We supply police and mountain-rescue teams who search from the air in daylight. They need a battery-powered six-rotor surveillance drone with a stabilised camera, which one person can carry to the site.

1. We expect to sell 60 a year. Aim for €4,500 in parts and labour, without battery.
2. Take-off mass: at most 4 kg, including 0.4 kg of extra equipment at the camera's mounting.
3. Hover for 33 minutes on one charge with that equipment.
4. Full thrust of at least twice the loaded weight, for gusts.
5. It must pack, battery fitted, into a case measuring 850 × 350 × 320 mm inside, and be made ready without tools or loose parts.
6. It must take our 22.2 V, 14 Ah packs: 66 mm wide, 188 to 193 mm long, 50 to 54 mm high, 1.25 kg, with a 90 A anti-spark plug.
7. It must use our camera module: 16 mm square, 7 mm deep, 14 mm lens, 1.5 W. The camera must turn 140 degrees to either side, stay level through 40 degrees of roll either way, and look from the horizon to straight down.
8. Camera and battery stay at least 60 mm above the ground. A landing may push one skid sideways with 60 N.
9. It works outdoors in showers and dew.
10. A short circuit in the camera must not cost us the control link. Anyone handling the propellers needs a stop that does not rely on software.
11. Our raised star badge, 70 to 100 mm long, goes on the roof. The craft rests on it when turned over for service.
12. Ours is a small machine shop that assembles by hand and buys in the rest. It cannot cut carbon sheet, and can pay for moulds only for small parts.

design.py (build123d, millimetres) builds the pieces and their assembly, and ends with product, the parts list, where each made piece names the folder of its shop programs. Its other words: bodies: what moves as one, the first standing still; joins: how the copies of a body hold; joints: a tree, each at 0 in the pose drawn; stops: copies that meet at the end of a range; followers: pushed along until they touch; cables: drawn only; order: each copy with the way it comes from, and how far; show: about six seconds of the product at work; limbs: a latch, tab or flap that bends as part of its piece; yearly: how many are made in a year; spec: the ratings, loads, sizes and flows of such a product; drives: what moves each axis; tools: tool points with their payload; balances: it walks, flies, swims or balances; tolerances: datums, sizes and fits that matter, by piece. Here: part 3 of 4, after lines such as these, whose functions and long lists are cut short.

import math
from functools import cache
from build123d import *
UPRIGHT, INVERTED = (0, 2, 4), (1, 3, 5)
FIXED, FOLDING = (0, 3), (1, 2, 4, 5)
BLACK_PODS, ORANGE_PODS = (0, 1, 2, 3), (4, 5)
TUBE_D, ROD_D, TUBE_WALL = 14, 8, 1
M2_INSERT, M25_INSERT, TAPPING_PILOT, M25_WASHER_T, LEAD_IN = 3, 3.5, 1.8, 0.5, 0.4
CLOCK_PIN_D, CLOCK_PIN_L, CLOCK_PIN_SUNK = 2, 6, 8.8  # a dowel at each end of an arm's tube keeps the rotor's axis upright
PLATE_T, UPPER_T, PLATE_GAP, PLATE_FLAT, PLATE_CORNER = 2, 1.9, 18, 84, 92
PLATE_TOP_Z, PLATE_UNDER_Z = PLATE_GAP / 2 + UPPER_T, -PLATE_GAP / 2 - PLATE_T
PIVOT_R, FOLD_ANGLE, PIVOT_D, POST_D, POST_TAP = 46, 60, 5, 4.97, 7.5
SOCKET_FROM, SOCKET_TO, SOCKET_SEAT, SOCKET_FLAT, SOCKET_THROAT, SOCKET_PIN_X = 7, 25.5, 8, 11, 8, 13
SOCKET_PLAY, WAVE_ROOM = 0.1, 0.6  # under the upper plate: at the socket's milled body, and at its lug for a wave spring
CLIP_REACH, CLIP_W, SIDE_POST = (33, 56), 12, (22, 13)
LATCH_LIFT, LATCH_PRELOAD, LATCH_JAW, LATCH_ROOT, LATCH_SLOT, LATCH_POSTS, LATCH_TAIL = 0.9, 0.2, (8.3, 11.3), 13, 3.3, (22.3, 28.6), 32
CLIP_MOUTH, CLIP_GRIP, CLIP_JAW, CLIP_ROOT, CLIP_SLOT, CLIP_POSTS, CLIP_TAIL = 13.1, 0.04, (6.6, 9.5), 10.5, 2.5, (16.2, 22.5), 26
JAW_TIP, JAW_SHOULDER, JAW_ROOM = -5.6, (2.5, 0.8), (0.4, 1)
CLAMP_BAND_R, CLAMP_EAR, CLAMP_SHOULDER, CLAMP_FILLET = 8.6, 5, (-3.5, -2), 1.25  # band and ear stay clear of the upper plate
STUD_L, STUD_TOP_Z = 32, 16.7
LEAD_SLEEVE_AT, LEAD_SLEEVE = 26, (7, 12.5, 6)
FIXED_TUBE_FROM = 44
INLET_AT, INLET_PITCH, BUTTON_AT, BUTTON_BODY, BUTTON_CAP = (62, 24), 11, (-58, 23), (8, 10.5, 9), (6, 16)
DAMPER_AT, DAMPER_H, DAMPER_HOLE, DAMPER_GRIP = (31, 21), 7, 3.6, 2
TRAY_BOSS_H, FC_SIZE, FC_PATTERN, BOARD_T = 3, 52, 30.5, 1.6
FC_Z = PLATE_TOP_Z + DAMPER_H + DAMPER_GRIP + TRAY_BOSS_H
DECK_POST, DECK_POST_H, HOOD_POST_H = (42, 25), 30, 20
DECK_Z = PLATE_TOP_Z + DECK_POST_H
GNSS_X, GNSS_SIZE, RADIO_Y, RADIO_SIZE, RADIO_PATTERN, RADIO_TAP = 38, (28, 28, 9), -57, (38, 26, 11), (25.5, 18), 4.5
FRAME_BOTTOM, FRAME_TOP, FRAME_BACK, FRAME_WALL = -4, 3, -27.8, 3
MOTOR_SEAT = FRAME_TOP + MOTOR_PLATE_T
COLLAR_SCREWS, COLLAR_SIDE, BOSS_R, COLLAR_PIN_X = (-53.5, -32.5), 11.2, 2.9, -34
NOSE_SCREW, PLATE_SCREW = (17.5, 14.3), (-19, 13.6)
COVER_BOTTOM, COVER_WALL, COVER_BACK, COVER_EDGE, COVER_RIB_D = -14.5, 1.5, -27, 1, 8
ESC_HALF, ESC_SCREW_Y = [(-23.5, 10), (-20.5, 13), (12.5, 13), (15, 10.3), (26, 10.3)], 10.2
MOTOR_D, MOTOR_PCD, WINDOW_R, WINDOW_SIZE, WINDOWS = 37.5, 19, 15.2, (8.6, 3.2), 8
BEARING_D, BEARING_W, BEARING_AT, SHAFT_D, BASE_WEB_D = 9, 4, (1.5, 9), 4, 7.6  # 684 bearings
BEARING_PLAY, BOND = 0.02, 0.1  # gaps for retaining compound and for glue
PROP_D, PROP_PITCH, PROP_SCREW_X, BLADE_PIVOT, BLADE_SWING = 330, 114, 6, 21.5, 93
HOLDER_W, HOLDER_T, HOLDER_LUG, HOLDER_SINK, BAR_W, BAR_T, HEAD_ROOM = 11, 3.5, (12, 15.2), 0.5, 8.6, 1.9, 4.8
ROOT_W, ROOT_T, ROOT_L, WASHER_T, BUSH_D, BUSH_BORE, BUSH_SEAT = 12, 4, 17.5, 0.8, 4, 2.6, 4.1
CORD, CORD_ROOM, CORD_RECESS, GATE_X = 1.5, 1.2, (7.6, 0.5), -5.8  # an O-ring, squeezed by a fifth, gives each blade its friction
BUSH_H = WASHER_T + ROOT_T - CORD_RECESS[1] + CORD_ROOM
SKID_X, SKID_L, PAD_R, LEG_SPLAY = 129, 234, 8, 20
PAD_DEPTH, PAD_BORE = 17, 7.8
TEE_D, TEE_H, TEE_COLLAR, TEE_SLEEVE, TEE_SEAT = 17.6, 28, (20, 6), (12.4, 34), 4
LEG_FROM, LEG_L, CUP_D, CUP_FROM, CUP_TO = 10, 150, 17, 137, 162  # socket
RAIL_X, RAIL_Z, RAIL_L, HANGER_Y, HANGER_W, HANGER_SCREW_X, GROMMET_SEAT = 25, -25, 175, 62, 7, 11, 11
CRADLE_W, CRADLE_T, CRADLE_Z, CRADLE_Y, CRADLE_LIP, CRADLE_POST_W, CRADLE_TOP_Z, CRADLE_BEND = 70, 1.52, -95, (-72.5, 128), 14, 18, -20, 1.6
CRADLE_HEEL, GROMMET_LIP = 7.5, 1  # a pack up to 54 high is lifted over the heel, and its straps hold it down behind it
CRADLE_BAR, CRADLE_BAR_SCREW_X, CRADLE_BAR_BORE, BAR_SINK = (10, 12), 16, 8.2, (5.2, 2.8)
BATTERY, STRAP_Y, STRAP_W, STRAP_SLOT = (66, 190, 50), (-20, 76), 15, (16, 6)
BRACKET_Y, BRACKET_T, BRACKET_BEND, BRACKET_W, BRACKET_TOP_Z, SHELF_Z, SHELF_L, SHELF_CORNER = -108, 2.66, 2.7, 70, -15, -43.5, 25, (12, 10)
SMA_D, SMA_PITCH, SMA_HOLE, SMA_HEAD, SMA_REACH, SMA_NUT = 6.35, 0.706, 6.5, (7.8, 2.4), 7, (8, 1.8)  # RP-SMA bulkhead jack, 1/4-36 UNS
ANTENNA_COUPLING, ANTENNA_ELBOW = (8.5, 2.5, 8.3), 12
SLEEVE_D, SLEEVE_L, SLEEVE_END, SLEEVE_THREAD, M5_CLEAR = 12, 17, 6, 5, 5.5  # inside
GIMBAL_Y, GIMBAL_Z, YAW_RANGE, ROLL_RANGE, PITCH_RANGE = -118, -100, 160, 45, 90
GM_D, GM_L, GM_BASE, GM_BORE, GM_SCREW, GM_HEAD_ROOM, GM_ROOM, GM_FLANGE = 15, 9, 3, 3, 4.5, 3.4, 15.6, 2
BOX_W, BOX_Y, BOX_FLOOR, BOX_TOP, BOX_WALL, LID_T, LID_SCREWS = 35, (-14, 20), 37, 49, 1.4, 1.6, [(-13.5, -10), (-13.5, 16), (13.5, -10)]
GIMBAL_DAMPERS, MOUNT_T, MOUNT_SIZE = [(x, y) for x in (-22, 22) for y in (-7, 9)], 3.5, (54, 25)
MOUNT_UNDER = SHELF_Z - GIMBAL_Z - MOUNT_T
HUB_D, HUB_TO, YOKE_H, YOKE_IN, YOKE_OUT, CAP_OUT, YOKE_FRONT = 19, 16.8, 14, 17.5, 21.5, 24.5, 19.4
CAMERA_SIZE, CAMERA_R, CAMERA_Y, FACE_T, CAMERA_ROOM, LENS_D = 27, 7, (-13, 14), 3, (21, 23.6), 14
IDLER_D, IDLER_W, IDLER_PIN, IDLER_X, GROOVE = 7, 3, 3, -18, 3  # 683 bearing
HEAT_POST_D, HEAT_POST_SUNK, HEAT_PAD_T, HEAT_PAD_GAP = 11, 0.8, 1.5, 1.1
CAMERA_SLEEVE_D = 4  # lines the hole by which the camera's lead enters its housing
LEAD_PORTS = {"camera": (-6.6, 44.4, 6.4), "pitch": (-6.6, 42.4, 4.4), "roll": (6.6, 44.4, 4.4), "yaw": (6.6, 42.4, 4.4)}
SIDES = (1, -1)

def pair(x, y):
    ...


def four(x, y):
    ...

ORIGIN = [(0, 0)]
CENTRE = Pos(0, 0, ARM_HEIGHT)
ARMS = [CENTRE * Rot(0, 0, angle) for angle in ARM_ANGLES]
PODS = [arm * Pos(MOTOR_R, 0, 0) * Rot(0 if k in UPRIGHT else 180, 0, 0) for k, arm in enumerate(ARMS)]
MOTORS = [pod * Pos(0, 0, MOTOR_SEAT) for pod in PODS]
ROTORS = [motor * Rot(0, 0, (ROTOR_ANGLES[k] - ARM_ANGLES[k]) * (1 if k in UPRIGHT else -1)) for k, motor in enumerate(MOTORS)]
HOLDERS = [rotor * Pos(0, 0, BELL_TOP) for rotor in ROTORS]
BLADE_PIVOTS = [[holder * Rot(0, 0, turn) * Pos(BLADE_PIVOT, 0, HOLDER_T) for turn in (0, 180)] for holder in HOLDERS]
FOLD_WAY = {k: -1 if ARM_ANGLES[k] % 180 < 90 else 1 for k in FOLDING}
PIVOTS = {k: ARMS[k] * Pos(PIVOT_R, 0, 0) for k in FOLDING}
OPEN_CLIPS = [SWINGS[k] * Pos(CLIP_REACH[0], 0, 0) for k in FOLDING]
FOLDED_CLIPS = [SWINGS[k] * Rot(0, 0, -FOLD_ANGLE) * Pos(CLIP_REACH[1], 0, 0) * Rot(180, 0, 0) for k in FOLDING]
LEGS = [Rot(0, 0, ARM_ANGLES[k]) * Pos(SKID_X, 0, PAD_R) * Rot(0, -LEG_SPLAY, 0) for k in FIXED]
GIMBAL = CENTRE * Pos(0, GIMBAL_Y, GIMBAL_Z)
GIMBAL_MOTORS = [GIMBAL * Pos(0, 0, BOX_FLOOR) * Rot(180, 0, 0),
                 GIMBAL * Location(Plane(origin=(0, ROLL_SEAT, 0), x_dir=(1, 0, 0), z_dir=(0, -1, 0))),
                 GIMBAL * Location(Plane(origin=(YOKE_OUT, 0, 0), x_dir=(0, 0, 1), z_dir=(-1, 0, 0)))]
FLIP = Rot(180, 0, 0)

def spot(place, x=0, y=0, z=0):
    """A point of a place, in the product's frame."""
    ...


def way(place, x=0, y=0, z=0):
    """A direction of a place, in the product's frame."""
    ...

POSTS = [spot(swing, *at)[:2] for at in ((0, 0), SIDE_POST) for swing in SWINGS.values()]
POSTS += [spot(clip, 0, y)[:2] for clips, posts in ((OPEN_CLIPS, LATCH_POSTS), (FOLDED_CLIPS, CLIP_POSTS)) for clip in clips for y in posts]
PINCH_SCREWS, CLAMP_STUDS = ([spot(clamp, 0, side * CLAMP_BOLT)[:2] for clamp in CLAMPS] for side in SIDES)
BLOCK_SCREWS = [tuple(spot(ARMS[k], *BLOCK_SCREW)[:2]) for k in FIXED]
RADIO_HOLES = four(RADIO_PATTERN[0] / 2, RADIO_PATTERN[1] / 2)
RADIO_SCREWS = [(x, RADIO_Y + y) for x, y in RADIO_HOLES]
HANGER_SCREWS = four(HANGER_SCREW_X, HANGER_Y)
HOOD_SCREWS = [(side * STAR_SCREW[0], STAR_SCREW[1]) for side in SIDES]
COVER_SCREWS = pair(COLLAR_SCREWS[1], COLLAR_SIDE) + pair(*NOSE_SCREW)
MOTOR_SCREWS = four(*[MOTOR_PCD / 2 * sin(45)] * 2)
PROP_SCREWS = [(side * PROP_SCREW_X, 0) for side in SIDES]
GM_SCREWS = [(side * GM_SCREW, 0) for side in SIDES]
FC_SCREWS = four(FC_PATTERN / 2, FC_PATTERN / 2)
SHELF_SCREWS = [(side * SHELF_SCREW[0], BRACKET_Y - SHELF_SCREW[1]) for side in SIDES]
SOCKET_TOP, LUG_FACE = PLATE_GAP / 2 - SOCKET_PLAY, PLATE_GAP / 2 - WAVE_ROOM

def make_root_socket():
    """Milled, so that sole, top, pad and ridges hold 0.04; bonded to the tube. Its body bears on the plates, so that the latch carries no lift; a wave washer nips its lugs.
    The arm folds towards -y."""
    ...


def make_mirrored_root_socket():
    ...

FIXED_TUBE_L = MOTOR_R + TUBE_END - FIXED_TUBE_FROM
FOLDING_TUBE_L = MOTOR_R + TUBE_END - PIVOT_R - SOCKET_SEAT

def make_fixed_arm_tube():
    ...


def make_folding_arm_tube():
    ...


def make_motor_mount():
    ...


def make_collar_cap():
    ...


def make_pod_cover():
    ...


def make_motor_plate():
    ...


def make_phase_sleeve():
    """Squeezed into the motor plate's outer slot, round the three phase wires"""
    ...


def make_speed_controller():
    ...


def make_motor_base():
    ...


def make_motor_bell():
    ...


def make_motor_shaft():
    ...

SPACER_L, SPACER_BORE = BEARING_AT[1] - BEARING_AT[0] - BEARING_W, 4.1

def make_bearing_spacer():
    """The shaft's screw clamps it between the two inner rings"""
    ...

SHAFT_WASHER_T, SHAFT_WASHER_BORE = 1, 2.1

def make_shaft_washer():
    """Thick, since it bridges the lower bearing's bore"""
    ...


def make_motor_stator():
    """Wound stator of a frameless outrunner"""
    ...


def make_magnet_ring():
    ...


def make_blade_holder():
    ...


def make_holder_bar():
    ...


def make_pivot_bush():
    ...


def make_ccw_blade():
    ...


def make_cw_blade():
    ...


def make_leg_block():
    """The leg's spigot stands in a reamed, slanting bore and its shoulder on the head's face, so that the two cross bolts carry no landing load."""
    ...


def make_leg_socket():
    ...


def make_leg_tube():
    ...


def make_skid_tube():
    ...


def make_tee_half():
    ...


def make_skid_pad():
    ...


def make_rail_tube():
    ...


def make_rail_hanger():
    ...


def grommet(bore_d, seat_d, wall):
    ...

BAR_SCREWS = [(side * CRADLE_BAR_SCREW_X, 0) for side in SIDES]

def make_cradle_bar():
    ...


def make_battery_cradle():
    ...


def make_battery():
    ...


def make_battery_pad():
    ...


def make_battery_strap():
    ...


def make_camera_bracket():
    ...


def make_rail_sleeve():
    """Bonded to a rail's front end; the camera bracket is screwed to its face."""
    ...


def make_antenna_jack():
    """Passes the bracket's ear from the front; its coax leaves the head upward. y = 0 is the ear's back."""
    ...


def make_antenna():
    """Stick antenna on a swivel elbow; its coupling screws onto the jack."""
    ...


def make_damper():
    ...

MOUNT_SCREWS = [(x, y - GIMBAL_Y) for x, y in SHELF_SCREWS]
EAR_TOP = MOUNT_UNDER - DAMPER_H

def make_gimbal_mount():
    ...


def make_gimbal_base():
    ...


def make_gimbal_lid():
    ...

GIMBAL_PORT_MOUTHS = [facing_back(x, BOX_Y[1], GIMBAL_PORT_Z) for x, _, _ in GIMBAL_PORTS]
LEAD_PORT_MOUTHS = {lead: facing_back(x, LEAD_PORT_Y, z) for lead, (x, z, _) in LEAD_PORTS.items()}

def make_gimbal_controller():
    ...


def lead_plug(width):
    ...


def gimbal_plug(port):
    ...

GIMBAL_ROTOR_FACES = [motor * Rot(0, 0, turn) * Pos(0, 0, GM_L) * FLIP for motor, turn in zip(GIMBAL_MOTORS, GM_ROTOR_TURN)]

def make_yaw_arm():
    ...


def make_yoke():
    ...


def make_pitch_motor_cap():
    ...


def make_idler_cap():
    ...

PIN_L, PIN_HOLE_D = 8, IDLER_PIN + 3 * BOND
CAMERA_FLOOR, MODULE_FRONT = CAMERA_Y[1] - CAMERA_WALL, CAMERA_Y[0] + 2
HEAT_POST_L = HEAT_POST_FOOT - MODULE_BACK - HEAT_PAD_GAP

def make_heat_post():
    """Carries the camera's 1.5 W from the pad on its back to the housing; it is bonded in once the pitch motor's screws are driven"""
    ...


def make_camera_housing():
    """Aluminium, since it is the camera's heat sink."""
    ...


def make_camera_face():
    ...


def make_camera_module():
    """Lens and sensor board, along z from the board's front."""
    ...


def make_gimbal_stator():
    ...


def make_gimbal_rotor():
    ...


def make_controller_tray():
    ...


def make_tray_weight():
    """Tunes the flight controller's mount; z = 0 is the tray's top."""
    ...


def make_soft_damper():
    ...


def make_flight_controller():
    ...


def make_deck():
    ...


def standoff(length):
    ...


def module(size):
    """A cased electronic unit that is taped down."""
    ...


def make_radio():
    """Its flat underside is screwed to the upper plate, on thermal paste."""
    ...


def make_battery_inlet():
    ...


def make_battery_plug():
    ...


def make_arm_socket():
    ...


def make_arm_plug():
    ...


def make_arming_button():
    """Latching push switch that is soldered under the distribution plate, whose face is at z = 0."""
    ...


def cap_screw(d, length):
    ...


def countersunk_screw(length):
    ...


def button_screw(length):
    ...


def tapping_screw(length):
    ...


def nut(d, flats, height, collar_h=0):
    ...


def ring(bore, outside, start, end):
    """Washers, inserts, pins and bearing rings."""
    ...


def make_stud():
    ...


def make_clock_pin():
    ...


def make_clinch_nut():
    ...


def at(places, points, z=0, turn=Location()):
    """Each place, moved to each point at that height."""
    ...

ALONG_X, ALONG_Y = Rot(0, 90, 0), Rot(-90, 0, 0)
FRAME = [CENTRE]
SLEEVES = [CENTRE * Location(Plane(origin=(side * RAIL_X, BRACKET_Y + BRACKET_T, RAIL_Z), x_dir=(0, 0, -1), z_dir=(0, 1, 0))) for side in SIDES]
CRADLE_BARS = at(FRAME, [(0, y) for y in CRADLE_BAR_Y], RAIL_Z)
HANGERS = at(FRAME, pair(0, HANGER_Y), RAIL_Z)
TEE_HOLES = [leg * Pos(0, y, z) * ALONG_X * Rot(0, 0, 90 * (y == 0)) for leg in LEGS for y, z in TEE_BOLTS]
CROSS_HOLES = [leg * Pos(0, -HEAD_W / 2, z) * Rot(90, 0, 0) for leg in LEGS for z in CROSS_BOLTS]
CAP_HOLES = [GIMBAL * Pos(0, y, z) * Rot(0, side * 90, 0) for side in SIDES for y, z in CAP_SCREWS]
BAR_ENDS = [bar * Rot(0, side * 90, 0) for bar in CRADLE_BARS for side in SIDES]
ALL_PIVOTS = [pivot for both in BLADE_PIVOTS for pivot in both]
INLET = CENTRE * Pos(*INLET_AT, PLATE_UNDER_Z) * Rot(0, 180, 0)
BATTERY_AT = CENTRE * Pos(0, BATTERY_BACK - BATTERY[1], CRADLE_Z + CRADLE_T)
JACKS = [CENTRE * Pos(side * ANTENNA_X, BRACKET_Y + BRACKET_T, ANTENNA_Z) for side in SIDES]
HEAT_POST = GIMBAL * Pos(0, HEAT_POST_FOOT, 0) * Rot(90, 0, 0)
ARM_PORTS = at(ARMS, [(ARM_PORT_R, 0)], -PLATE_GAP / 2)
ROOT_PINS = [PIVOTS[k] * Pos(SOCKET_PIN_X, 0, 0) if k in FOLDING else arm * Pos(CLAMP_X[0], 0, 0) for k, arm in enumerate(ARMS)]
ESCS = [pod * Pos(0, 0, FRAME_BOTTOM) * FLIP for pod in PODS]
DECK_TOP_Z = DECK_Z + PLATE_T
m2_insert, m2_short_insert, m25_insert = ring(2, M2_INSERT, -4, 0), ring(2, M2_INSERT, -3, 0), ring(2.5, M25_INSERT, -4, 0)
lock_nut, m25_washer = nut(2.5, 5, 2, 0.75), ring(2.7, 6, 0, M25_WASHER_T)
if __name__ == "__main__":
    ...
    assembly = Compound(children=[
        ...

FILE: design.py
        *[p * m25_washer for p in at(FRAME, POSTS, PLATE_UNDER_Z, FLIP)],  # Post washer
        *[p * make_stud() for p in at(FRAME, CLAMP_STUDS, STUD_TOP_Z)],  # Clamp stud, thread lock
        *[p * lock_nut for p in at(FRAME, CLAMP_STUDS, PLATE_TOP_Z)],  # Clamp nut
        *[p * cap_screw(2.5, 20) for p in at(FRAME, PINCH_SCREWS, CLAMP_EAR)],  # Pinch screw, thread lock
        *[p * cap_screw(2.5, 6) for p in at(FRAME, BLOCK_SCREWS, -PLATE_GAP / 2)],  # Block screw, thread lock
        *[p * make_clinch_nut() for p in at(FRAME, HANGER_SCREWS, -PLATE_GAP / 2)],  # Clinch nut
        *[PIVOTS[k] * make_root_socket() for k in FOLDING if FOLD_WAY[k] < 0],  # Root socket
        *[PIVOTS[k] * make_mirrored_root_socket() for k in FOLDING if FOLD_WAY[k] > 0],  # Mirrored root socket
        *[p * Pos(0, 0, LUG_FACE) * ring(5.3, 10, 0, WAVE_ROOM) for p in PIVOTS.values()],  # Pivot wave washer
        *[p * make_clock_pin() for p in at(ROOT_PINS, ORIGIN, -CLOCK_PIN_SUNK)],  # Root dowel
        *[p * make_clock_pin() for p in at(PODS, [(COLLAR_PIN_X, 0)], -CLOCK_PIN_SUNK)],  # Pod dowel
        *[p * make_arm_socket() for p in ARM_PORTS],  # Arm socket
        *[p * make_arm_plug() for p in ARM_PORTS],  # Arm plug
        *[ARMS[k] * Pos(FIXED_TUBE_FROM, 0, 0) * ALONG_X * make_fixed_arm_tube() for k in FIXED],  # Fixed arm tube
        *[p * Pos(SOCKET_SEAT, 0, 0) * ALONG_X * make_folding_arm_tube() for p in PIVOTS.values()],  # Folding arm tube
        *[p * Pos(LEAD_SLEEVE_AT, 0, 0) * ALONG_X * ring(*LEAD_SLEEVE[:2], 0, LEAD_SLEEVE[2]) for p in PIVOTS.values()],  # Lead sleeve
        *[PODS[k] * make_motor_mount() for k in BLACK_PODS],  # Motor mount
        *[PODS[k] * make_motor_mount() for k in ORANGE_PODS],  # Front motor mount
        *[PODS[k] * make_collar_cap() for k in BLACK_PODS],  # Collar cap
        *[PODS[k] * make_collar_cap() for k in ORANGE_PODS],  # Front collar cap
        *[p * tapping_screw(9.5) for p in at(PODS, pair(COLLAR_SCREWS[0], COLLAR_SIDE), MOTOR_SEAT)],  # Collar screw
        *[p * Pos(0, 0, FRAME_TOP) * make_motor_plate() for p in PODS],  # Motor plate
        *[p * make_phase_sleeve() for p in at(PODS, [(WINDOW_R, 0)], FRAME_TOP)],  # Phase sleeve
        *[p * m2_insert for p in at(PODS, pair(*PLATE_SCREW), FRAME_TOP)],  # Plate insert
        *[p * cap_screw(2, 6) for p in at(PODS, pair(*PLATE_SCREW), MOTOR_SEAT)],  # Plate screw, thread lock
        *[p * make_pod_cover() for p in PODS],  # Pod cover
        *[p * m2_insert for p in at(PODS, COVER_SCREWS, COVER_BOTTOM + 1, FLIP)],  # Cover insert
        *[p * cap_screw(2, 18) for p in at(PODS, COVER_SCREWS, MOTOR_SEAT)],  # Cover screw, nylon patch
        *[p * make_speed_controller() for p in ESCS],  # Speed controller
        *[p * tapping_screw(6.5) for p in at(ESCS, pair(0, ESC_SCREW_Y), BOARD_T)],  # Speed controller screw
        *[p * make_motor_base() for p in MOTORS],  # Motor base
        *[p * cap_screw(2.5, 5) for p in at(PODS, MOTOR_SCREWS, FRAME_TOP, FLIP)],  # Motor screw, thread lock
        *[p * make_motor_stator() for p in MOTORS],  # Motor stator
        *[p * Pos(0, 0, z) * ring(6, BEARING_D, 0, BEARING_W) for p in MOTORS for z in BEARING_AT],  # Motor bearing outer ring
        *[p * Pos(0, 0, z) * ring(SHAFT_D, 5.6, 0, BEARING_W) for p in MOTORS for z in BEARING_AT],  # Motor bearing inner ring
        *[p * Pos(0, 0, BEARING_AT[1] - SPACER_L) * make_bearing_spacer() for p in MOTORS],  # Bearing spacer
        *[p * make_motor_shaft() for p in ROTORS],  # Motor shaft
        *[p * make_motor_bell() for p in ROTORS],  # Motor bell

        *[p * make_magnet_ring() for p in ROTORS],  # Magnet ring
        *[p * make_shaft_washer() for p in at(ROTORS, ORIGIN, BEARING_AT[0], FLIP)],  # Shaft washer
        *[p * cap_screw(2, 5) for p in at(ROTORS, ORIGIN, BEARING_AT[0] - SHAFT_WASHER_T, FLIP)],  # Shaft screw, thread lock
        *[HOLDERS[k] * make_blade_holder() for k in UPRIGHT],  # Black blade holder
        *[HOLDERS[k] * make_blade_holder() for k in INVERTED],  # Red blade holder
        *[HOLDERS[k] * Pos(0, 0, HOLDER_T + BUSH_H) * make_holder_bar() for k in UPRIGHT],  # Black holder bar
        *[HOLDERS[k] * Pos(0, 0, HOLDER_T + BUSH_H) * make_holder_bar() for k in INVERTED],  # Red holder bar
        *[p * cap_screw(2.5, 6) for p in at(HOLDERS, PROP_SCREWS, HOLDER_T - HOLDER_SINK)],  # Holder screw, thread lock
        *[p * Pos(0, 0, -HOLDER_SINK) * make_pivot_bush() for p in ALL_PIVOTS],  # Pivot bush
        *[p * ring(4.3, 9, 0, WASHER_T) for p in ALL_PIVOTS],  # Blade washer
        *[p * Pos(0, 0, BUSH_H - CORD_ROOM / 2) * Torus((BUSH_D + CORD) / 2, CORD / 2) for p in ALL_PIVOTS],  # Friction ring
        *[p * m25_washer for p in at(ALL_PIVOTS, ORIGIN, BUSH_H + BAR_T)],  # Pivot washer
        *[p * cap_screw(2.5, 12) for p in at(ALL_PIVOTS, ORIGIN, BUSH_H + BAR_T + M25_WASHER_T)],  # Pivot screw, thread lock
        *[p * Pos(0, 0, WASHER_T + ROOT_T / 2) * make_ccw_blade() for k in UPRIGHT for p in BLADE_PIVOTS[k]],  # CCW propeller blade
        *[p * Pos(0, 0, WASHER_T + ROOT_T / 2) * FLIP * make_cw_blade() for k in INVERTED for p in BLADE_PIVOTS[k]],  # CW propeller blade
        *[ARMS[k] * Pos(0, 0, PLATE_UNDER_Z) * make_leg_block() for k in FIXED],  # Leg block
        *[p * make_leg_socket() for p in LEGS],  # Leg socket
        *[p * cap_screw(2.5, 8) for p in CROSS_HOLES],  # Cross bolt, thread lock
        *[p * Pos(0, 0, LEG_FROM) * make_leg_tube() for p in LEGS],  # Leg tube
        *[p * Rot(0, 0, turn) * make_tee_half() for p in LEGS for turn in (0, 180)],  # Tee half
        *[p * Pos(0, 0, TEE_SEAT) * cap_screw(2, 10) for p in TEE_HOLES],  # Tee bolt, thread lock
        *[p * FLIP * Pos(0, 0, TEE_SEAT) * nut(2, 4, 1.6) for p in TEE_HOLES],  # Tee nut
        *[p * Pos(0, -SKID_L / 2, 0) * ALONG_Y * make_skid_tube() for p in LEGS],  # Skid tube
        *[p * Rot(side * 90, 0, 0) * Pos(0, 0, SKID_L / 2 - PAD_DEPTH) * make_skid_pad() for p in LEGS for side in SIDES],  # Skid pad
        *[p * make_rail_hanger() for p in HANGERS],  # Rail hanger
        *[p * cap_screw(2.5, 18) for p in at(FRAME, HANGER_SCREWS, RAIL_Z, FLIP)],  # Hanger screw, thread lock
        *[p * Pos(side * RAIL_X, 0, 0) * ALONG_Y * grommet(ROD_D - 0.2, GROMMET_SEAT, HANGER_W) for p in HANGERS for side in SIDES],  # Rail grommet
        *[p * Pos(0, 0, SLEEVE_END) * make_rail_tube() for p in SLEEVES],  # Rail tube
        *[p * make_cradle_bar() for p in CRADLE_BARS],  # Cradle bar
        *[p * m25_insert for p in at(CRADLE_BARS, BAR_SCREWS, CRADLE_BAR[1] / 2) + at(BAR_ENDS, ORIGIN, CRADLE_W / 2)],  # Bar insert
        *[p * cap_screw(2.5, 10) for p in at(CRADLE_BARS, BAR_SCREWS, BAR_SINK[1] - CRADLE_BAR[1] / 2, FLIP)],  # Bar screw, thread lock
        CENTRE * Pos(0, 0, CRADLE_Z) * make_battery_cradle(),  # Battery cradle-1
        *[p * cap_screw(2.5, 5) for p in at(BAR_ENDS, ORIGIN, CRADLE_W / 2 + CRADLE_T)],  # Cradle screw, thread lock
        CENTRE * Pos(0, CRADLE_Y[0] + CRADLE_T, CRADLE_Z + CRADLE_LIP) * make_battery_pad(),  # Battery pad-1
        BATTERY_AT * make_battery(),  # Battery-1
        *[CENTRE * Pos(0, y, CRADLE_Z) * make_battery_strap() for y in STRAP_Y],  # Battery strap
        INLET * make_battery_inlet(),  # Battery inlet-1
        INLET * make_battery_plug(),  # Battery plug-1
        CENTRE * Pos(*BUTTON_AT, PLATE_UNDER_Z) * FLIP * make_arming_button(),  # Arming stop button-1
        CENTRE * make_camera_bracket(),  # Camera bracket-1
        *[p * make_rail_sleeve() for p in SLEEVES],  # Rail sleeve
        *[p * button_screw(8) for p in at(SLEEVES, ORIGIN, -BRACKET_T, FLIP)],  # Bracket screw, thread lock
        *[p * make_antenna_jack() for p in JACKS],  # Antenna jack
        *[p * ALONG_Y * nut(SMA_D, *SMA_NUT) for p in JACKS],  # Jack nut, thread lock
        *[p * Rot(0, -side * 3, 0) * make_antenna() for p, side in zip(JACKS, SIDES)],  # Antenna
        GIMBAL * make_gimbal_mount(),  # Gimbal mount-1
        *[p * m2_short_insert for p in at([GIMBAL], MOUNT_SCREWS, MOUNT_UNDER, FLIP)],  # Mount insert
        *[p * countersunk_screw(6) for p in at(FRAME, SHELF_SCREWS, SHELF_Z + BRACKET_T)],  # Mount screw, thread lock
        *[p * make_damper() for p in at([GIMBAL], GIMBAL_DAMPERS, EAR_TOP)],  # Gimbal damper
        GIMBAL * make_gimbal_base(),  # Gimbal base-1
        GIMBAL * make_gimbal_lid(),  # Gimbal lid-1
        *[p * m2_short_insert for p in at([GIMBAL], LID_SCREWS, BOX_TOP)],  # Lid insert
        *[p * countersunk_screw(5) for p in at([GIMBAL], LID_SCREWS, BOX_TOP + LID_T)],  # Lid screw, thread lock
        GIMBAL * make_gimbal_controller(),  # Gimbal controller-1
        GIMBAL * GIMBAL_PORT_MOUTHS[0].location * gimbal_plug(0),  # Gimbal plug-1
        GIMBAL * GIMBAL_PORT_MOUTHS[1].location * gimbal_plug(1),  # Video plug-1
        GIMBAL * LEAD_PORT_MOUTHS["camera"].location * lead_plug(LEAD_PORTS["camera"][2]),  # Camera lead plug-1
        *[GIMBAL * LEAD_PORT_MOUTHS[lead].location * lead_plug(LEAD_PORTS[lead][2]) for lead in ("yaw", "roll", "pitch")],  # Motor lead plug
        *[p * make_gimbal_stator() for p in GIMBAL_MOTORS],  # Gimbal motor stator
        *[p * make_gimbal_rotor() for p in GIMBAL_ROTOR_FACES],  # Gimbal motor rotor
        *[p * cap_screw(1.6, 4) for p in at(GIMBAL_MOTORS + GIMBAL_ROTOR_FACES, GM_SCREWS, -GM_FLANGE, FLIP)],  # Gimbal motor screw, thread lock
        GIMBAL * make_yaw_arm(),  # Yaw arm-1
        GIMBAL * make_yoke(),  # Yoke-1
        GIMBAL * make_pitch_motor_cap(),  # Pitch motor cap-1
        GIMBAL * make_idler_cap(),  # Idler cap-1
        *[p * Pos(0, 0, YOKE_OUT) * m2_short_insert for p in CAP_HOLES],  # Yoke insert
        *[p * Pos(0, 0, CAP_OUT) * countersunk_screw(6) for p in CAP_HOLES],  # Yoke screw, thread lock
        GIMBAL * Pos(IDLER_X - IDLER_W, 0, 0) * ALONG_X * ring(4.7, IDLER_D, 0, IDLER_W),  # Idler bearing outer ring-1
        GIMBAL * Pos(IDLER_X - IDLER_W, 0, 0) * ALONG_X * ring(IDLER_PIN, 4.3, 0, IDLER_W),  # Idler bearing inner ring-1
        GIMBAL * Pos(IDLER_X - IDLER_W, 0, 0) * ALONG_X * ring(0, IDLER_PIN, 0, PIN_L),  # Idler pin-1
        GIMBAL * make_camera_housing(),  # Camera housing-1
        GIMBAL * ALONG_X * ring(GM_BORE, CAMERA_SLEEVE_D + BOND, CAMERA_ROOM[0] / 2 - 1, YOKE_OUT - GM_L),  # Camera sleeve-1
        GIMBAL * make_camera_face(),  # Camera face-1
        GIMBAL * Pos(0, MODULE_FRONT, 0) * Rot(90, 0, 0) * make_camera_module(),  # Camera module-1
        HEAT_POST * make_heat_post(),  # Heat post-1
        HEAT_POST * Pos(0, 0, HEAT_POST_L) * ring(0, HEAT_POST_D, 0, HEAT_PAD_T),  # Thermal pad-1
        *[p * make_soft_damper() for p in at(FRAME, four(*DAMPER_AT), PLATE_TOP_Z)],  # Controller damper
        CENTRE * Pos(0, 0, PLATE_TOP_Z + DAMPER_H) * make_controller_tray(),  # Controller tray-1
        CENTRE * Pos(0, 0, PLATE_TOP_Z + DAMPER_H + DAMPER_GRIP) * make_tray_weight(),  # Tray weight-1
        CENTRE * Pos(0, 0, FC_Z) * make_flight_controller(),  # Flight controller-1
        *[p * tapping_screw(6.5) for p in at(FRAME, FC_SCREWS, FC_Z + BOARD_T)],  # Flight controller screw
        *[p * standoff(DECK_POST_H) for p in at(FRAME, four(*DECK_POST), PLATE_TOP_Z)],  # Deck standoff
        *[p * standoff(HOOD_POST_H) for p in at(FRAME, HOOD_SCREWS, DECK_TOP_Z)],  # Hood standoff
        *[p * cap_screw(2.5, 6) for p in at(FRAME, four(*DECK_POST), PLATE_GAP / 2, FLIP) + at(FRAME, HOOD_SCREWS, DECK_Z, FLIP) + at(FRAME, four(*DECK_POST), DECK_TOP_Z)],  # Standoff screw, thread lock
        CENTRE * Pos(0, 0, DECK_Z) * make_deck(),  # Deck-1
        CENTRE * Pos(GNSS_X, 0, DECK_TOP_Z) * module(GNSS_SIZE),  # Satellite receiver-1
        CENTRE * Pos(0, RADIO_Y, PLATE_TOP_Z) * make_radio(),  # Radio-1
        *[p * cap_screw(2, 5) for p in at(FRAME, RADIO_SCREWS, PLATE_GAP / 2, FLIP)],  # Radio screw, thread lock
    ])

# ---------------------------------------------------------------- the product


def made(folder, material, finish, **more):
    return {"folder": folder, "material": material, "finish": finish, **more}


def tapped(d, pitch, points, start, end):
    return [{"male": False, "d": d, "pitch": pitch, "from": [x, y, start], "to": [x, y, end]} for x, y in points]


def sma_thread(male, start, end):
    return [{"male": male, "d": SMA_D, "pitch": SMA_PITCH, "from": [0, start, 0], "to": [0, end, 0]}]


def carbon_tube(d, length, extra=""):
    grams = math.pi * (d - TUBE_WALL) * TUBE_WALL * length * 0.00155
    return {"bought": f"carbon fibre tube {d} x {d - 2 * TUBE_WALL} x {length}{extra}", "material": "carbon fibre", "finish": "#2b2b2d plastic", "grams": round(grams, 1)}


def bought_standoff(length):
    return {"bought": f"hexagon standoff M2.5 x {length}, female", "material": "aluminium 6061-T6", "finish": "black paint", "threads": tapped(2.5, 0.45, ORIGIN, 0, 7) + tapped(2.5, 0.45, ORIGIN, length, length - 7)}


def copy(name, *numbers):
    return [f"{name}-{n}" for n in numbers]


def some(name, count):
    return copy(name, *range(1, count + 1))


def of(name, k, each=1):
    """The copies that belong to arm, leg or motor number k, counted from 0."""
    return copy(name, *range(k * each + 1, (k + 1) * each + 1))


def put(copies, place, direction, travel=30):
    return {"put": copies, "from": way(place, *direction), "travel": travel}


def group(name, *steps):
    return {"group": name, "steps": list(steps)}


UP, DOWN, OUT, IN, BACK, AHEAD = (0, 0, 1), (0, 0, -1), (1, 0, 0), (-1, 0, 0), (0, 1, 0), (0, -1, 0)
ALUMINIUM, NYLON = "aluminium 6061-T6", "PA12"
BLADE_RESIN = "PA6-GF30"
GREEN, OLIVE, ORANGE, BLACK = "#2f5a48 plastic", "#6f826c plastic", "#d8472b plastic", "#232325 plastic"
OUTRUNNER = "frameless brushless outrunner motor 3307, 18N24P, 380 rpm/V, 22.2 V 12 A"
GIMBAL_MOTOR = "brushless gimbal motor 1203 with bearings, hollow shaft and magnetic encoder, 12 V 3 W"
BLACK_STEEL = {"finish": "blackened steel"}

pieces = {
    "Distribution plate": made("distribution_plate", "FR4", "black paint"),
    "Upper plate": made("upper_plate", "aluminium 7075-T6", "black anodised"),
    "Hood": made("hood", "ASA", GREEN),
    "Lower shell": made("lower_shell", "ASA", GREEN),
    "Star": made("star", ALUMINIUM, "aluminium"),
    "Arm clamp": made("arm_clamp", ALUMINIUM, "aluminium"),
    "Frame post": made("frame_post", ALUMINIUM, "aluminium"),
    "Arm clip": made("arm_clip", "acetal (POM)", BLACK),
    "Arm latch": made("arm_latch", "acetal (POM)", BLACK),
    "Root socket": made("root_socket", NYLON, BLACK),
    "Mirrored root socket": made("mirrored_root_socket", NYLON, BLACK),
    "Motor mount": made("motor_mount", NYLON, BLACK),
    "Front motor mount": made("motor_mount", NYLON, ORANGE),
    "Collar cap": made("collar_cap", NYLON, BLACK),
    "Front collar cap": made("collar_cap", NYLON, ORANGE),
    "Motor plate": made("motor_plate", ALUMINIUM, "black anodised"),
    "Pod cover": made("pod_cover", "ASA", OLIVE),
    "Speed controller": made("speed_controller", "FR4", "black paint"),
    "Motor base": made("motor_base", ALUMINIUM, "aluminium"),
    "Motor shaft": made("motor_shaft", "stainless steel 420", "stainless steel"),
    "Bearing spacer": made("bearing_spacer", "stainless steel 303", "stainless steel"),
    "Shaft washer": made("shaft_washer", "stainless steel 303", "stainless steel"),
    "Motor bell": made("motor_bell", ALUMINIUM, "aluminium"),
    "Black blade holder": made("blade_holder", ALUMINIUM, "black anodised"),
    "Red blade holder": made("blade_holder", ALUMINIUM, "#8e1820 anodised"),
    "Black holder bar": made("holder_bar", ALUMINIUM, "black anodised"),
    "Red holder bar": made("holder_bar", ALUMINIUM, "#8e1820 anodised"),
    "Pivot bush": made("pivot_bush", "stainless steel 303", "stainless steel"),
    "CCW propeller blade": made("ccw_blade", BLADE_RESIN, "#42464d plastic"),
    "CW propeller blade": made("cw_blade", BLADE_RESIN, "#42464d plastic"),
    "Leg block": made("leg_block", ALUMINIUM, "black anodised"),
    "Leg socket": made("leg_socket", ALUMINIUM, "black anodised"),
    "Tee half": made("tee_half", NYLON, BLACK),
    "Skid pad": made("skid_pad", "rubber EPDM", "black rubber"),
    "Rail hanger": made("rail_hanger", NYLON, BLACK),
    "Cradle bar": made("cradle_bar", NYLON, BLACK),
    "Battery cradle": made("battery_cradle", "aluminium 5052-H32", "aluminium"),
    "Camera bracket": made("camera_bracket", "aluminium 5052-H32", "aluminium"),
    "Rail sleeve": made("rail_sleeve", ALUMINIUM, "aluminium"),
    "Camera housing": made("camera_housing", ALUMINIUM, "black anodised"),
    "Heat post": made("heat_post", ALUMINIUM, "aluminium"),
    **{name: made(name.lower().replace(" ", "_"), NYLON, BLACK) for name in
       ("Gimbal mount", "Gimbal base", "Gimbal lid", "Yaw arm", "Yoke", "Pitch motor cap", "Idler cap", "Camera face", "Controller tray")},
    "Flight controller": made("flight_controller", "FR4", "green paint"),
    "Deck": made("deck", "phenolic laminate", BLACK),
    "Tray weight": made("tray_weight", "stainless steel 303", "stainless steel"),
    "Fixed arm tube": carbon_tube(TUBE_D, FIXED_TUBE_L, ", cross-drilled"),
    "Folding arm tube": carbon_tube(TUBE_D, FOLDING_TUBE_L, ", cross-drilled"),
    "Leg tube": carbon_tube(TUBE_D, LEG_L),
    "Skid tube": carbon_tube(ROD_D, SKID_L),
    "Rail tube": carbon_tube(ROD_D, RAIL_L),
    "Motor stator": {"bought": OUTRUNNER, "material": "electrical steel M270-35A", "finish": "copper", "grams": 36},
    "Magnet ring": {"bought": OUTRUNNER, "material": "mild steel S235", "finish": "#1c1b19 paint", "grams": 13},
    "Motor bearing outer ring": {"bought": "BEARING 684"},
    "Motor bearing inner ring": {"bought": "BEARING 684"},
    "Idler bearing outer ring": {"bought": "BEARING 683"},
    "Idler bearing inner ring": {"bought": "BEARING 683"},
    "Idler pin": {"bought": "ISO2338 3x8"},
    "Gimbal motor stator": {"bought": GIMBAL_MOTOR, "material": ALUMINIUM, "finish": "black paint", "grams": 4.5, "threads": tapped(1.6, 0.35, GM_SCREWS, 0, 2.7)},
    "Gimbal motor rotor": {"bought": GIMBAL_MOTOR, "material": ALUMINIUM, "finish": "black paint", "grams": 3, "threads": tapped(1.6, 0.35, GM_SCREWS, 0, 2.7)},
    "Gimbal controller": {"bought": "three-axis gimbal controller module with three motor bridges, serial command port, video feed-through and 5 V 0.5 A camera regulator, 12 V 1 A",
                          "finish": "green plastic", "grams": 6},
    "Gimbal plug": {"bought": "JST GH latching plug, 6 ways, 1 A a way", "material": "PA6", "finish": "white plastic", "grams": 0.3},
    "Video plug": {"bought": "latching shielded micro-coax plug, 10 ways", "material": "PA6", "finish": "black plastic", "grams": 0.5},
    "Camera lead plug": {"bought": "micro-coax plug for hinges, 12 ways at 0.4 mm, 0.3 A a way", "material": "PA6", "finish": "black plastic", "grams": 0.05},
    "Motor lead plug": {"bought": "miniature wire plug, 6 ways at 0.5 mm, 0.5 A a way", "material": "PA6", "finish": "white plastic", "grams": 0.05},
    "Thermal pad": {"bought": "thermal gap pad 11 x 1.5, 5 W/mK", "material": "silicone", "finish": "grey rubber", "grams": 0.4},
    "Camera module": {"bought": "4K camera module with lens and inertial sensor, 5 V 1.5 W", "finish": "#15161a plastic", "grams": 9},
    "Gimbal damper": {"bought": "silicone damper ball 7.6 x 7", "material": "silicone", "finish": "black rubber"},
    "Controller damper": {"bought": "silicone damper ball 10 x 7, thin wall, 35 Shore A", "material": "silicone", "finish": "black rubber"},
    "Rail grommet": {"bought": "rubber grommet 8 x 11 x 7", "material": "rubber EPDM", "finish": "black rubber"},
    "Cable grommet": {"bought": "rubber grommet 14 x 17 x 1.5", "material": "rubber EPDM", "finish": "black rubber"},
    "Lead sleeve": {"bought": "silicone cable sleeve 7 x 12.5 x 6", "material": "silicone", "finish": "black rubber"},
    "Battery": {"bought": "lithium-ion battery pack 6S 22.2 V 14 Ah with protection board and thermistor", "finish": "#1a1a1c plastic", "grams": 1250},
    "Battery pad": {"bought": "self-adhesive soft EPDM foam strip 10 x 10 x 60", "material": "foam", "finish": "black rubber", "grams": 0.8},
    "Battery strap": {"bought": "hook-and-loop strap 15 x 300", "material": "fabric", "finish": "black fabric", "grams": 5},
    "Battery inlet": {"bought": "XT90 male connector, 90 A", "material": "PA6", "finish": "yellow plastic", "grams": 7},
    "Battery plug": {"bought": "XT90-S anti-spark female plug, 90 A", "material": "PA6", "finish": "yellow plastic", "grams": 9},
    "Arm socket": {"bought": "XT30 (2+2) male board connector, 15 A", "material": "PA6", "finish": "black plastic", "grams": 1.5},
    "Arm plug": {"bought": "XT30 (2+2) female elbow plug, 15 A", "material": "PA6", "finish": "black plastic", "grams": 2},
    "Arming stop button": {"bought": "sealed two-pole latching push button switch for circuit boards, 32 V 0.1 A", "finish": "red plastic", "grams": 2},
    "Antenna": {"bought": "2.4 GHz stick antenna with elbow and RP-SMA plug", "finish": BLACK, "grams": 5, "threads": sma_thread(False, ANTENNA_COUPLING[1], SMA_REACH)},
    "Antenna jack": {"bought": "RP-SMA bulkhead jack 1/4-36 with side-entry 1.37 mm coax pigtail", "material": "brass C360", "finish": "black paint", "grams": 3, "threads": sma_thread(True, SMA_REACH, -1)},
    "Jack nut, thread lock": {"bought": "SMA panel nut 1/4-36, 8 across flats", "material": "stainless steel 304", "finish": "blackened steel", "threads": tapped(SMA_D, SMA_PITCH, ORIGIN, 0, SMA_NUT[1])},
    "Satellite receiver": {"bought": "GNSS receiver with compass, 5 V 0.3 W", "finish": BLACK, "grams": 16},
    "Radio": {"bought": "encrypted video and control radio with 4K image processor, 12 V 5 W", "material": ALUMINIUM, "finish": "black paint", "grams": 32,
              "threads": tapped(2, 0.4, RADIO_HOLES, 0, RADIO_TAP)},
    "Pivot wave washer": {"bought": "wave spring washer 5.3 x 10 x 0.15, free height 1.2, 25 N at 0.6", "material": "stainless spring steel 301", "finish": "stainless steel", "grams": 0.1},
    "Edge grommet": {"bought": "rubber edging for 2 mm sheet, 45 long", "material": "rubber EPDM", "finish": "black rubber"},
    "Phase sleeve": {"bought": "silicone sleeving 5 x 7, 2.5 long", "material": "silicone", "finish": "black rubber"},
    "Camera sleeve": {"bought": "silicone sleeving 3 x 4, 3 long", "material": "silicone", "finish": "black rubber"},
    "Friction ring": {"bought": "ORING 4x1.5", "material": "rubber EPDM"},
    "Deck standoff": bought_standoff(DECK_POST_H),
    "Hood standoff": bought_standoff(HOOD_POST_H),
    **{name: {"bought": size} for size, names in {
        "ISO10511 M2.5": ["Clamp nut"], "ISO4032 M2": ["Tee nut"], "CLINCH M2.5": ["Clinch nut"], "NYLON M4": ["Blade washer"],
        "INSERT M2x4": ["Plate insert", "Cover insert"], "INSERT M2x3": ["Mount insert", "Lid insert", "Yoke insert"], "INSERT M2.5x4": ["Bar insert"],
        "ISO7089 M2.5": ["Post washer"], "ISO2338 2x6": ["Root dowel", "Pod dowel"], "ROD M2.5x32": ["Clamp stud, thread lock"],
        "TAPPING 2.2x6.5": ["Speed controller screw", "Flight controller screw"]}.items() for name in names},
    **{name: {"bought": size, **BLACK_STEEL} for size, names in {
        "ISO4762 M1.6x4": ["Gimbal motor screw, thread lock"], "ISO4762 M2x5": ["Shaft screw, thread lock", "Radio screw, thread lock"], "ISO4762 M2x6": ["Plate screw, thread lock"],
        "ISO4762 M2x10": ["Tee bolt, thread lock"], "ISO4762 M2x18": ["Cover screw, nylon patch"], "TAPPING 2.2x9.5": ["Collar screw"],
        "ISO4762 M2.5x5": ["Motor screw, thread lock", "Cradle screw, thread lock"], "ISO4762 M2.5x6": ["Holder screw, thread lock", "Standoff screw, thread lock", "Block screw, thread lock"],
        "ISO4762 M2.5x10": ["Hood screw, nylon patch", "Bar screw, thread lock"], "ISO4762 M2.5x12": ["Pivot screw, thread lock"], "ISO4762 M2.5x20": ["Pinch screw, thread lock"],
        "ISO4762 M2.5x18": ["Hanger screw, thread lock"], "ISO4762 M2.5x8": ["Post screw, thread lock", "Cross bolt, thread lock"], "ISO7089 M2.5": ["Pivot washer"], "ISO7380 M5x8": ["Bracket screw, thread lock"],
        "ISO10642 M2x5": ["Lid screw, thread lock"], "ISO10642 M2x6": ["Mount screw, thread lock", "Yoke screw, thread lock"]}.items() for name in names},
}


def arm_names(k):
    """The copies of arm k whose names depend on its colour, its hand or whether it folds."""
    front, n = ("Front motor mount", ORANGE_PODS.index(k) + 1) if k in ORANGE_PODS else ("Motor mount", k + 1)
    colour, hand = ("Black", "CCW") if k in UPRIGHT else ("Red", "CW")
    return {"mount": f"{front}-{n}", "cap": f"{front.replace('Motor mount', 'Collar cap').replace('motor mount', 'collar cap')}-{n}",
            "tube": f"Folding arm tube-{FOLDING.index(k) + 1}" if k in FOLDING else f"Fixed arm tube-{FIXED.index(k) + 1}",
            "holder": f"{colour} blade holder-{k // 2 + 1}", "bar": f"{colour} holder bar-{k // 2 + 1}", "blades": of(f"{hand} propeller blade", k // 2, 2)}


bodies = {"frame": ["Distribution plate-1"]}
joins, joints, stops, drives, limbs, followers, order, propellers = [], [], [], [], [], [], [], []
ROTOR_RPM = 7200

for k, (pod, motor) in enumerate(zip(PODS, MOTORS)):
    n, names = k + 1, arm_names(k)
    mount, cap, arm_tube, holder, bar, blades = names.values()
    base, stator, shaft, bell, magnets, cover = (f"{name}-{n}" for name in ("Motor base", "Motor stator", "Motor shaft", "Motor bell", "Magnet ring", "Pod cover"))
    outer, inner, washers, o_rings = (of(name, k, 2) for name in ("Motor bearing outer ring", "Motor bearing inner ring", "Blade washer", "Friction ring"))
    if k in FIXED:
        carrier, clamps = "frame", of("Arm clamp", FIXED.index(k), 2)
        joins += [[arm_tube, clamp, "clamp"] for clamp in clamps]
        joins += [[*of("Root dowel", k), clamps[0], "press"]]
        root = [*(put([clamp], pod, IN, 60) for clamp in clamps[::-1]), put(of("Root dowel", k), CENTRE, DOWN, 10)]
    else:
        f, carrier = FOLDING.index(k), f"arm {n}"
        socket, latch, clip = f"{'Root' if FOLD_WAY[k] < 0 else 'Mirrored root'} socket-{f // 2 + 1}", f"Arm latch-{f + 1}", f"Arm clip-{f + 1}"
        bodies[carrier] = [socket, *of("Root dowel", k), *of("Pod dowel", k), *of("Pivot wave washer", f), *of("Lead sleeve", f), arm_tube, mount, cap, cover, base, stator, *outer, f"Motor plate-{n}", f"Speed controller-{n}",
                           *[c for name, each in (("Phase sleeve", 1), ("Collar screw", 2), ("Plate insert", 2), ("Plate screw, thread lock", 2), ("Cover insert", 4), ("Cover screw, nylon patch", 4),
                                                  ("Speed controller screw", 2), ("Motor screw, thread lock", 4)) for c in of(name, k, each)]]
        joints.append({"name": f"fold {n}", "type": "hinge", "on": "frame", "moves": carrier, "at": spot(PIVOTS[k]), "axis": [0, 0, FOLD_WAY[k]], "range": [0, FOLD_ANGLE], "holds_by": [latch, socket]})
        stops += [{"joint": f"fold {n}", "at": 0, "between": [socket, latch]}, {"joint": f"fold {n}", "at": FOLD_ANGLE, "between": [arm_tube, clip]}]
        for state, fork, held, place, (under, back), jaw_root, swing in (("flight", latch, socket, OPEN_CLIPS[f], LATCH_JAW, LATCH_ROOT, 3.5), ("parking", clip, arm_tube, FOLDED_CLIPS[f], CLIP_JAW, CLIP_ROOT, 2.1)):
            for side, letter in zip(SIDES, "ab"):
                jaw, (low, high) = f"{state} jaw {n}{letter}", sorted((side * (under - 1), side * (back + 2)))
                limbs.append({"name": jaw, "of": fork, "box": [[JAW_TIP - 1, low, -1], [jaw_root, high, CLIP_W + 1]],
                              "at": spot(place, 0, jaw_root, side * (under + back) / 2), "axis": way(place, -side, 0, 0), "range": [0, swing]})
                followers.append({"joint": jaw, "between": [jaw, held], "toward": -1})
        joins += [[arm_tube, socket, "glue"], [*of("Root dowel", k), socket, "press"], [*of("Lead sleeve", f), arm_tube, "press"]]
        root = [put(of("Lead sleeve", f), pod, IN, 40), put([socket], pod, IN, 40), put(of("Root dowel", k), CENTRE, DOWN, 10), put([latch], OPEN_CLIPS[f], BACK, 15)]
    bodies[f"rotor {n}"] = [shaft, bell, magnets, holder, bar, *inner, *washers, *o_rings, *of("Bearing spacer", k), *of("Shaft washer", k), *of("Shaft screw, thread lock", k), *of("Holder screw, thread lock", k, 2),
                            *of("Pivot bush", k, 2), *of("Pivot washer", k, 2), *of("Pivot screw, thread lock", k, 2)]
    joints.append({"name": f"rotor {n}", "type": "hinge", "on": carrier, "moves": f"rotor {n}", "at": spot(motor), "axis": way(motor, *UP)})
    drives.append({"joint": f"rotor {n}", "by": [stator, magnets], "rated": 0.18, "peak": 0.28, "speed": ROTOR_RPM * 6})
    for letter, name, o_ring, pivot in zip("ab", blades, o_rings, BLADE_PIVOTS[k]):
        joint = f"blade {n}{letter}"
        bodies[joint] = [name]
        joints.append({"name": joint, "type": "hinge", "on": f"rotor {n}", "moves": joint, "at": spot(pivot), "axis": [0, 0, 1], "range": [-BLADE_SWING, BLADE_SWING], "holds_by": [o_ring, name]})
        stops += [{"joint": joint, "at": side * BLADE_SWING, "between": [name, holder]} for side in SIDES]
    joins += [[stator, base, "glue"], [magnets, bell, "glue"], [shaft, bell, "press"], [arm_tube, mount, "clamp"], [arm_tube, cap, "clamp"], [*of("Pod dowel", k), mount, "press"], *[[ring_, base, "glue"] for ring_ in outer],
              *[[insert, mount, "press"] for insert in of("Plate insert", k, 2)], *[[insert, cover, "press"] for insert in of("Cover insert", k, 4)],
              [f"Phase sleeve-{n}", f"Motor plate-{n}", "press"], [f"Arm socket-{n}", "Distribution plate-1", "solder"], [f"Arm plug-{n}", f"Arm socket-{n}", "press"]]
    order += [
        group(f"bell {n}", {"put": [bell]}, put([shaft], pod, DOWN), put([magnets], pod, DOWN)),
        group(f"motor {n}", {"put": [base]}, put([outer[0], inner[0]], pod, DOWN), put(of("Bearing spacer", k), pod, UP), put([outer[1], inner[1]], pod, UP), put([stator], pod, UP),
              put([f"@bell {n}"], pod, UP), put(of("Shaft washer", k), pod, DOWN), put(of("Shaft screw, thread lock", k), pod, DOWN), put([f"Motor plate-{n}"], pod, DOWN), put(of("Phase sleeve", k), pod, DOWN, 10),
              put(of("Motor screw, thread lock", k, 4), pod, DOWN)),
        group(f"cover {n}", {"put": [cover]}, put(of("Cover insert", k, 4), pod, DOWN)),
        group(f"arm {n}", {"put": [mount]}, put(of("Plate insert", k, 2), pod, UP), put(of("Pod dowel", k), pod, DOWN, 10), put([arm_tube], pod, UP), put([cap], pod, UP),
              put(of("Collar screw", k, 2), pod, UP), put([f"@motor {n}"], pod, UP), put(of("Plate screw, thread lock", k, 2), pod, UP), put([f"Speed controller-{n}"], pod, DOWN),
              put(of("Speed controller screw", k, 2), pod, DOWN), put([f"@cover {n}"], pod, DOWN), put(of("Cover screw, nylon patch", k, 4), pod, UP), *root)]
    # Blades are weighed and paired within 0.01 g; each propeller is built and balanced on its pilot bore before it goes on
    order.append(group(f"propeller {n}", {"put": [holder]}, put(of("Pivot bush", k, 2), pod, UP), put(washers, pod, UP), put(blades, pod, UP), put(o_rings, pod, UP), put([bar], pod, UP),
                       put(of("Pivot washer", k, 2), pod, UP), put(of("Pivot screw, thread lock", k, 2), pod, UP)))
    propellers += [put([f"@propeller {n}"], pod, UP), put(of("Holder screw, thread lock", k, 2), pod, UP)]

LEAD_PLUGS = ["Camera lead plug-1", *some("Motor lead plug", 3)]
GM_SCREW_COPIES = [of("Gimbal motor screw, thread lock", k, 2) for k in range(6)]
bodies["gimbal arm"] = ["Yaw arm-1", "Gimbal motor rotor-1", "Gimbal motor stator-2", *GM_SCREW_COPIES[3], *GM_SCREW_COPIES[1]]

bodies["gimbal yoke"] = ["Yoke-1", "Gimbal motor rotor-2", "Gimbal motor stator-3", "Pitch motor cap-1", "Idler cap-1", "Idler bearing outer ring-1", *some("Yoke insert", 4), *some("Yoke screw, thread lock", 4),
                         *GM_SCREW_COPIES[4], *GM_SCREW_COPIES[2]]
bodies["camera"] = ["Camera housing-1", "Camera sleeve-1", "Camera face-1", "Camera module-1", "Heat post-1", "Thermal pad-1", "Gimbal motor rotor-3", "Idler pin-1", "Idler bearing inner ring-1", *GM_SCREW_COPIES[5]]
for n, (name, on, moves, axis, limit) in enumerate([("gimbal yaw", "frame", "gimbal arm", UP, YAW_RANGE), ("gimbal roll", "gimbal arm", "gimbal yoke", BACK, ROLL_RANGE),
                                                    ("gimbal pitch", "gimbal yoke", "camera", OUT, PITCH_RANGE)], 1):
    joints.append({"name": name, "type": "hinge", "on": on, "moves": moves, "at": spot(GIMBAL_MOTORS[n - 1]), "axis": list(axis), "range": [-limit, limit]})
    drives.append({"joint": name, "by": [f"Gimbal motor stator-{n}", f"Gimbal motor rotor-{n}"], "rated": 0.004, "peak": 0.01, "speed": 180})

for host, kind, guests in [
        # The clinch nuts are of the broaching kind, for laminate; all inserts are set with heat
        ("Distribution plate-1", "press", some("Clinch nut", 4)), ("Distribution plate-1", "solder", ["Battery inlet-1", "Arming stop button-1"]), ("Battery inlet-1", "press", ["Battery plug-1"]),
        ("Rail tube-1", "glue", ["Rail sleeve-1"]), ("Rail tube-2", "glue", ["Rail sleeve-2"]),
        ("Cradle bar-1", "press", copy("Bar insert", 1, 2, 5, 6)), ("Cradle bar-2", "press", copy("Bar insert", 3, 4, 7, 8)),
        ("Cradle bar-1", "clamp", some("Rail tube", 2)), ("Cradle bar-2", "clamp", some("Rail tube", 2)),
        ("Rail tube-1", "press", copy("Rail grommet", 1, 3)), ("Rail tube-2", "press", copy("Rail grommet", 2, 4)),
        ("Battery-1", "tie", some("Battery strap", 2)), ("Battery cradle-1", "tie", some("Battery strap", 2)),
        ("Gimbal mount-1", "press", some("Mount insert", 2)), ("Gimbal base-1", "press", some("Lid insert", 3)), ("Gimbal lid-1", "glue", ["Gimbal controller-1"]),
        ("Yoke-1", "press", some("Yoke insert", 4)), ("Idler cap-1", "glue", ["Idler bearing outer ring-1"]), ("Idler pin-1", "glue", ["Camera housing-1"]),
        ("Idler pin-1", "press", ["Idler bearing inner ring-1"]), ("Heat post-1", "glue", ["Camera housing-1", "Thermal pad-1"]), ("Battery cradle-1", "glue", ["Battery pad-1"]),
        ("Camera housing-1", "press", ["Camera sleeve-1"]), ("Gimbal controller-1", "press", ["Gimbal plug-1", "Video plug-1", *LEAD_PLUGS]),
        # Receiver and gimbal controller are held by double-sided tape
        ("Camera face-1", "glue", ["Camera housing-1", "Camera module-1"]), ("Deck-1", "glue", ["Satellite receiver-1"]), ("Controller tray-1", "glue", ["Tray weight-1"])]:
    joins += [[guest, host, kind] for guest in guests]

legs = []
for k, leg in enumerate(LEGS):
    n, (outer_tee, inner_tee), pads = k + 1, of("Tee half", k, 2), of("Skid pad", k, 2)
    # The tee's halves are held by their three bolts, which draw them shut on leg and skid as a split clamp
    joins += [[f"Leg tube-{n}", f"Leg socket-{n}", "glue"], *[[pad, f"Skid tube-{n}", "press"] for pad in pads]]
    order.append(group(f"leg {n}", {"put": [inner_tee]}, put(of("Tee nut", k, 3), leg, IN), put([f"Leg tube-{n}", f"Skid tube-{n}"], leg, OUT), put([outer_tee], leg, OUT),
                       put(of("Tee bolt, thread lock", k, 3), leg, OUT), put([f"Leg socket-{n}"], leg, UP), put(pads[:1], leg, AHEAD), put(pads[1:], leg, BACK)))
    legs += [put([f"@leg {n}"], leg, DOWN), put(of("Cross bolt, thread lock", k, 2), leg, AHEAD, 17)]


def add_from(direction, copies, travel=30):
    return put(copies, CENTRE, direction, travel)


order += [
    group("camera front", {"put": ["Camera face-1"]}, add_from(BACK, ["Camera module-1"])),
    group("pitch drive", {"put": ["Pitch motor cap-1"]}, add_from(IN, ["Gimbal motor stator-3", "Gimbal motor rotor-3"]), add_from(OUT, GM_SCREW_COPIES[2])),
    # The idler's pin is pressed in on the bench, with the inner ring on an anvil; from then on it meets only glue gaps, which line it up with the motor
    group("idler", {"put": ["Idler bearing outer ring-1", "Idler bearing inner ring-1"]}, add_from(OUT, ["Idler pin-1"]), add_from(IN, ["Idler cap-1"])),
    group("camera housing", {"put": ["Camera housing-1"]}, add_from(OUT, ["Camera sleeve-1"], 10)),
    group("heat post", {"put": ["Heat post-1"]}, add_from(AHEAD, ["Thermal pad-1"])),
    group("yoke", {"put": ["Yoke-1"]}, add_from(OUT, copy("Yoke insert", 1, 2)), add_from(IN, copy("Yoke insert", 3, 4)), add_from(BACK, ["Gimbal motor stator-2", "Gimbal motor rotor-2"]),
          add_from(AHEAD, GM_SCREW_COPIES[4]), add_from(AHEAD, ["@camera housing"], 40), add_from(OUT, ["@pitch drive"]), add_from(OUT, copy("Yoke screw, thread lock", 1, 2)),
          add_from(IN, GM_SCREW_COPIES[5], 45), add_from(IN, ["@idler"]), add_from(IN, copy("Yoke screw, thread lock", 3, 4)), add_from(AHEAD, ["@heat post"]), add_from(AHEAD, ["@camera front"])),
    group("gimbal lid", {"put": ["Gimbal lid-1"]}, add_from(DOWN, ["Gimbal controller-1"]), {"put": LEAD_PLUGS, "path": [[0, 3, 0], [0, 0, -10]]}),
    group("gimbal mount", {"put": ["Gimbal mount-1"]}, add_from(DOWN, some("Mount insert", 2)), add_from(DOWN, some("Gimbal damper", 4), 10)),
    group("gimbal", {"put": ["Yaw arm-1"]}, add_from(UP, ["Gimbal motor stator-1", "Gimbal motor rotor-1"]), add_from(DOWN, GM_SCREW_COPIES[3]), add_from(AHEAD, ["@yoke"], 60),
          add_from(BACK, GM_SCREW_COPIES[1]), add_from(UP, ["Gimbal base-1"]), add_from(UP, some("Lid insert", 3)), add_from(UP, GM_SCREW_COPIES[0]), add_from(UP, ["@gimbal lid"]),
          add_from(UP, some("Lid screw, thread lock", 3)), add_from(UP, ["@gimbal mount"]), add_from(UP, ["Camera bracket-1"]), add_from(UP, some("Mount screw, thread lock", 2)),
          add_from(AHEAD, some("Antenna jack", 2), 15), add_from(BACK, some("Jack nut, thread lock", 2), 10), add_from(BACK, some("Antenna", 2), 10)),
    group("cradle", {"put": ["Battery cradle-1"]}, add_from(UP, ["Battery pad-1"])),
    *[group(f"bar {n}", {"put": [f"Cradle bar-{n}"]}, add_from(UP, of("Bar insert", n - 1, 2)), add_from(OUT, copy("Bar insert", 2 * n + 3)), add_from(IN, copy("Bar insert", 2 * n + 4))) for n in (1, 2)],
    *[group(f"hanger {n}", {"put": [f"Rail hanger-{n}"]}, add_from(BACK, of("Rail grommet", n - 1, 2), 12)) for n in (1, 2)],
    group("rails", {"put": some("Rail tube", 2)}, add_from(AHEAD, ["@bar 1"], 80), add_from(BACK, ["@bar 2"], 50), add_from(DOWN, some("Bar screw, thread lock", 4)),
          add_from(BACK, ["@hanger 1"]), add_from(AHEAD, ["@hanger 2"], 60), add_from(AHEAD, some("Rail sleeve", 2))),
    group("upper plate", {"put": ["Upper plate-1"]}, add_from(UP, [*some("Deck standoff", 4), "Radio-1"]), add_from(DOWN, some("Standoff screw, thread lock", 4) + some("Radio screw, thread lock", 4)),
          add_from(UP, some("Controller damper", 4) + some("Edge grommet", 2), 10)),
    *[group(f"block {n}", {"put": [f"Leg block-{n}"]}, add_from(UP, of("Clamp stud, thread lock", n - 1, 2))) for n in (1, 2)],
    group("deck", {"put": ["Deck-1"]}, add_from(UP, some("Hood standoff", 2)), add_from(DOWN, copy("Standoff screw, thread lock", 5, 6)), add_from(UP, ["Satellite receiver-1"])),
    group("lower shell", {"put": ["Lower shell-1"]}, add_from(DOWN, ["Cable grommet-1"], 10)),
    {"put": ["Distribution plate-1"]},
    add_from(UP, some("Clinch nut", 4)),
    add_from(DOWN, ["Battery inlet-1", "Arming stop button-1"]),
    add_from(UP, some("Arm socket", 6)),
    *[add_from(DOWN, [f"@block {n}"], 40) for n in (1, 2)],
    add_from(UP, some("Block screw, thread lock", 2)),
    add_from(UP, some("Frame post", len(POSTS))),
    add_from(DOWN, some("Post washer", len(POSTS))),
    add_from(DOWN, of("Post screw, thread lock", 0, len(POSTS))),
    add_from(UP, some("Arm clip", 4)),
    *[add_from(UP, [f"@arm {k + 1}"], 60) for k in range(6)],
    add_from(UP, some("Pinch screw, thread lock", len(PINCH_SCREWS))),  # to 0.25 N m; a key reaches them later through the upper plate
    add_from(UP, some("Pivot wave washer", 4)),
    add_from(UP, ["@upper plate"]),
    add_from(UP, of("Post screw, thread lock", 1, len(POSTS))),
    add_from(UP, some("Clamp nut", len(CLAMP_STUDS))),
    add_from(UP, some("Arm plug", 6)),
    add_from(DOWN, ["@lower shell"], 40),
    *legs,
    add_from(DOWN, ["@rails"]),
    add_from(DOWN, some("Hanger screw, thread lock", 4)),
    add_from(AHEAD, ["@gimbal"], 40),
    add_from(AHEAD, some("Bracket screw, thread lock", 2)),
    {"put": ["Gimbal plug-1", "Video plug-1"], "path": [[0, 6, 0], [0, 0, -8], [60, 0, 0]]},
    add_from(DOWN, ["@cradle"]),
    add_from(OUT, copy("Cradle screw, thread lock", 1, 3), 10),
    add_from(IN, copy("Cradle screw, thread lock", 2, 4), 10),
    add_from(UP, ["Controller tray-1"], 40),
    add_from(UP, ["Tray weight-1"], 40),
    add_from(UP, ["Flight controller-1"], 40),
    add_from(UP, some("Flight controller screw", 4)),
    add_from(UP, ["@deck"]),
    add_from(UP, copy("Standoff screw, thread lock", 7, 8, 9, 10)),
    add_from(UP, ["Hood-1"], 90),
    add_from(UP, ["Star-1"]),
    add_from(UP, some("Hood screw, nylon patch", 2)),
    *propellers,
    {"put": ["Battery-1"], "path": [[0, 0, CRADLE_HEEL - CRADLE_T + 0.4], [0, 200, 0]]},
    {"put": some("Battery strap", 2), "in_place": "wound"},
    add_from(DOWN, ["Battery plug-1"], 15),
]
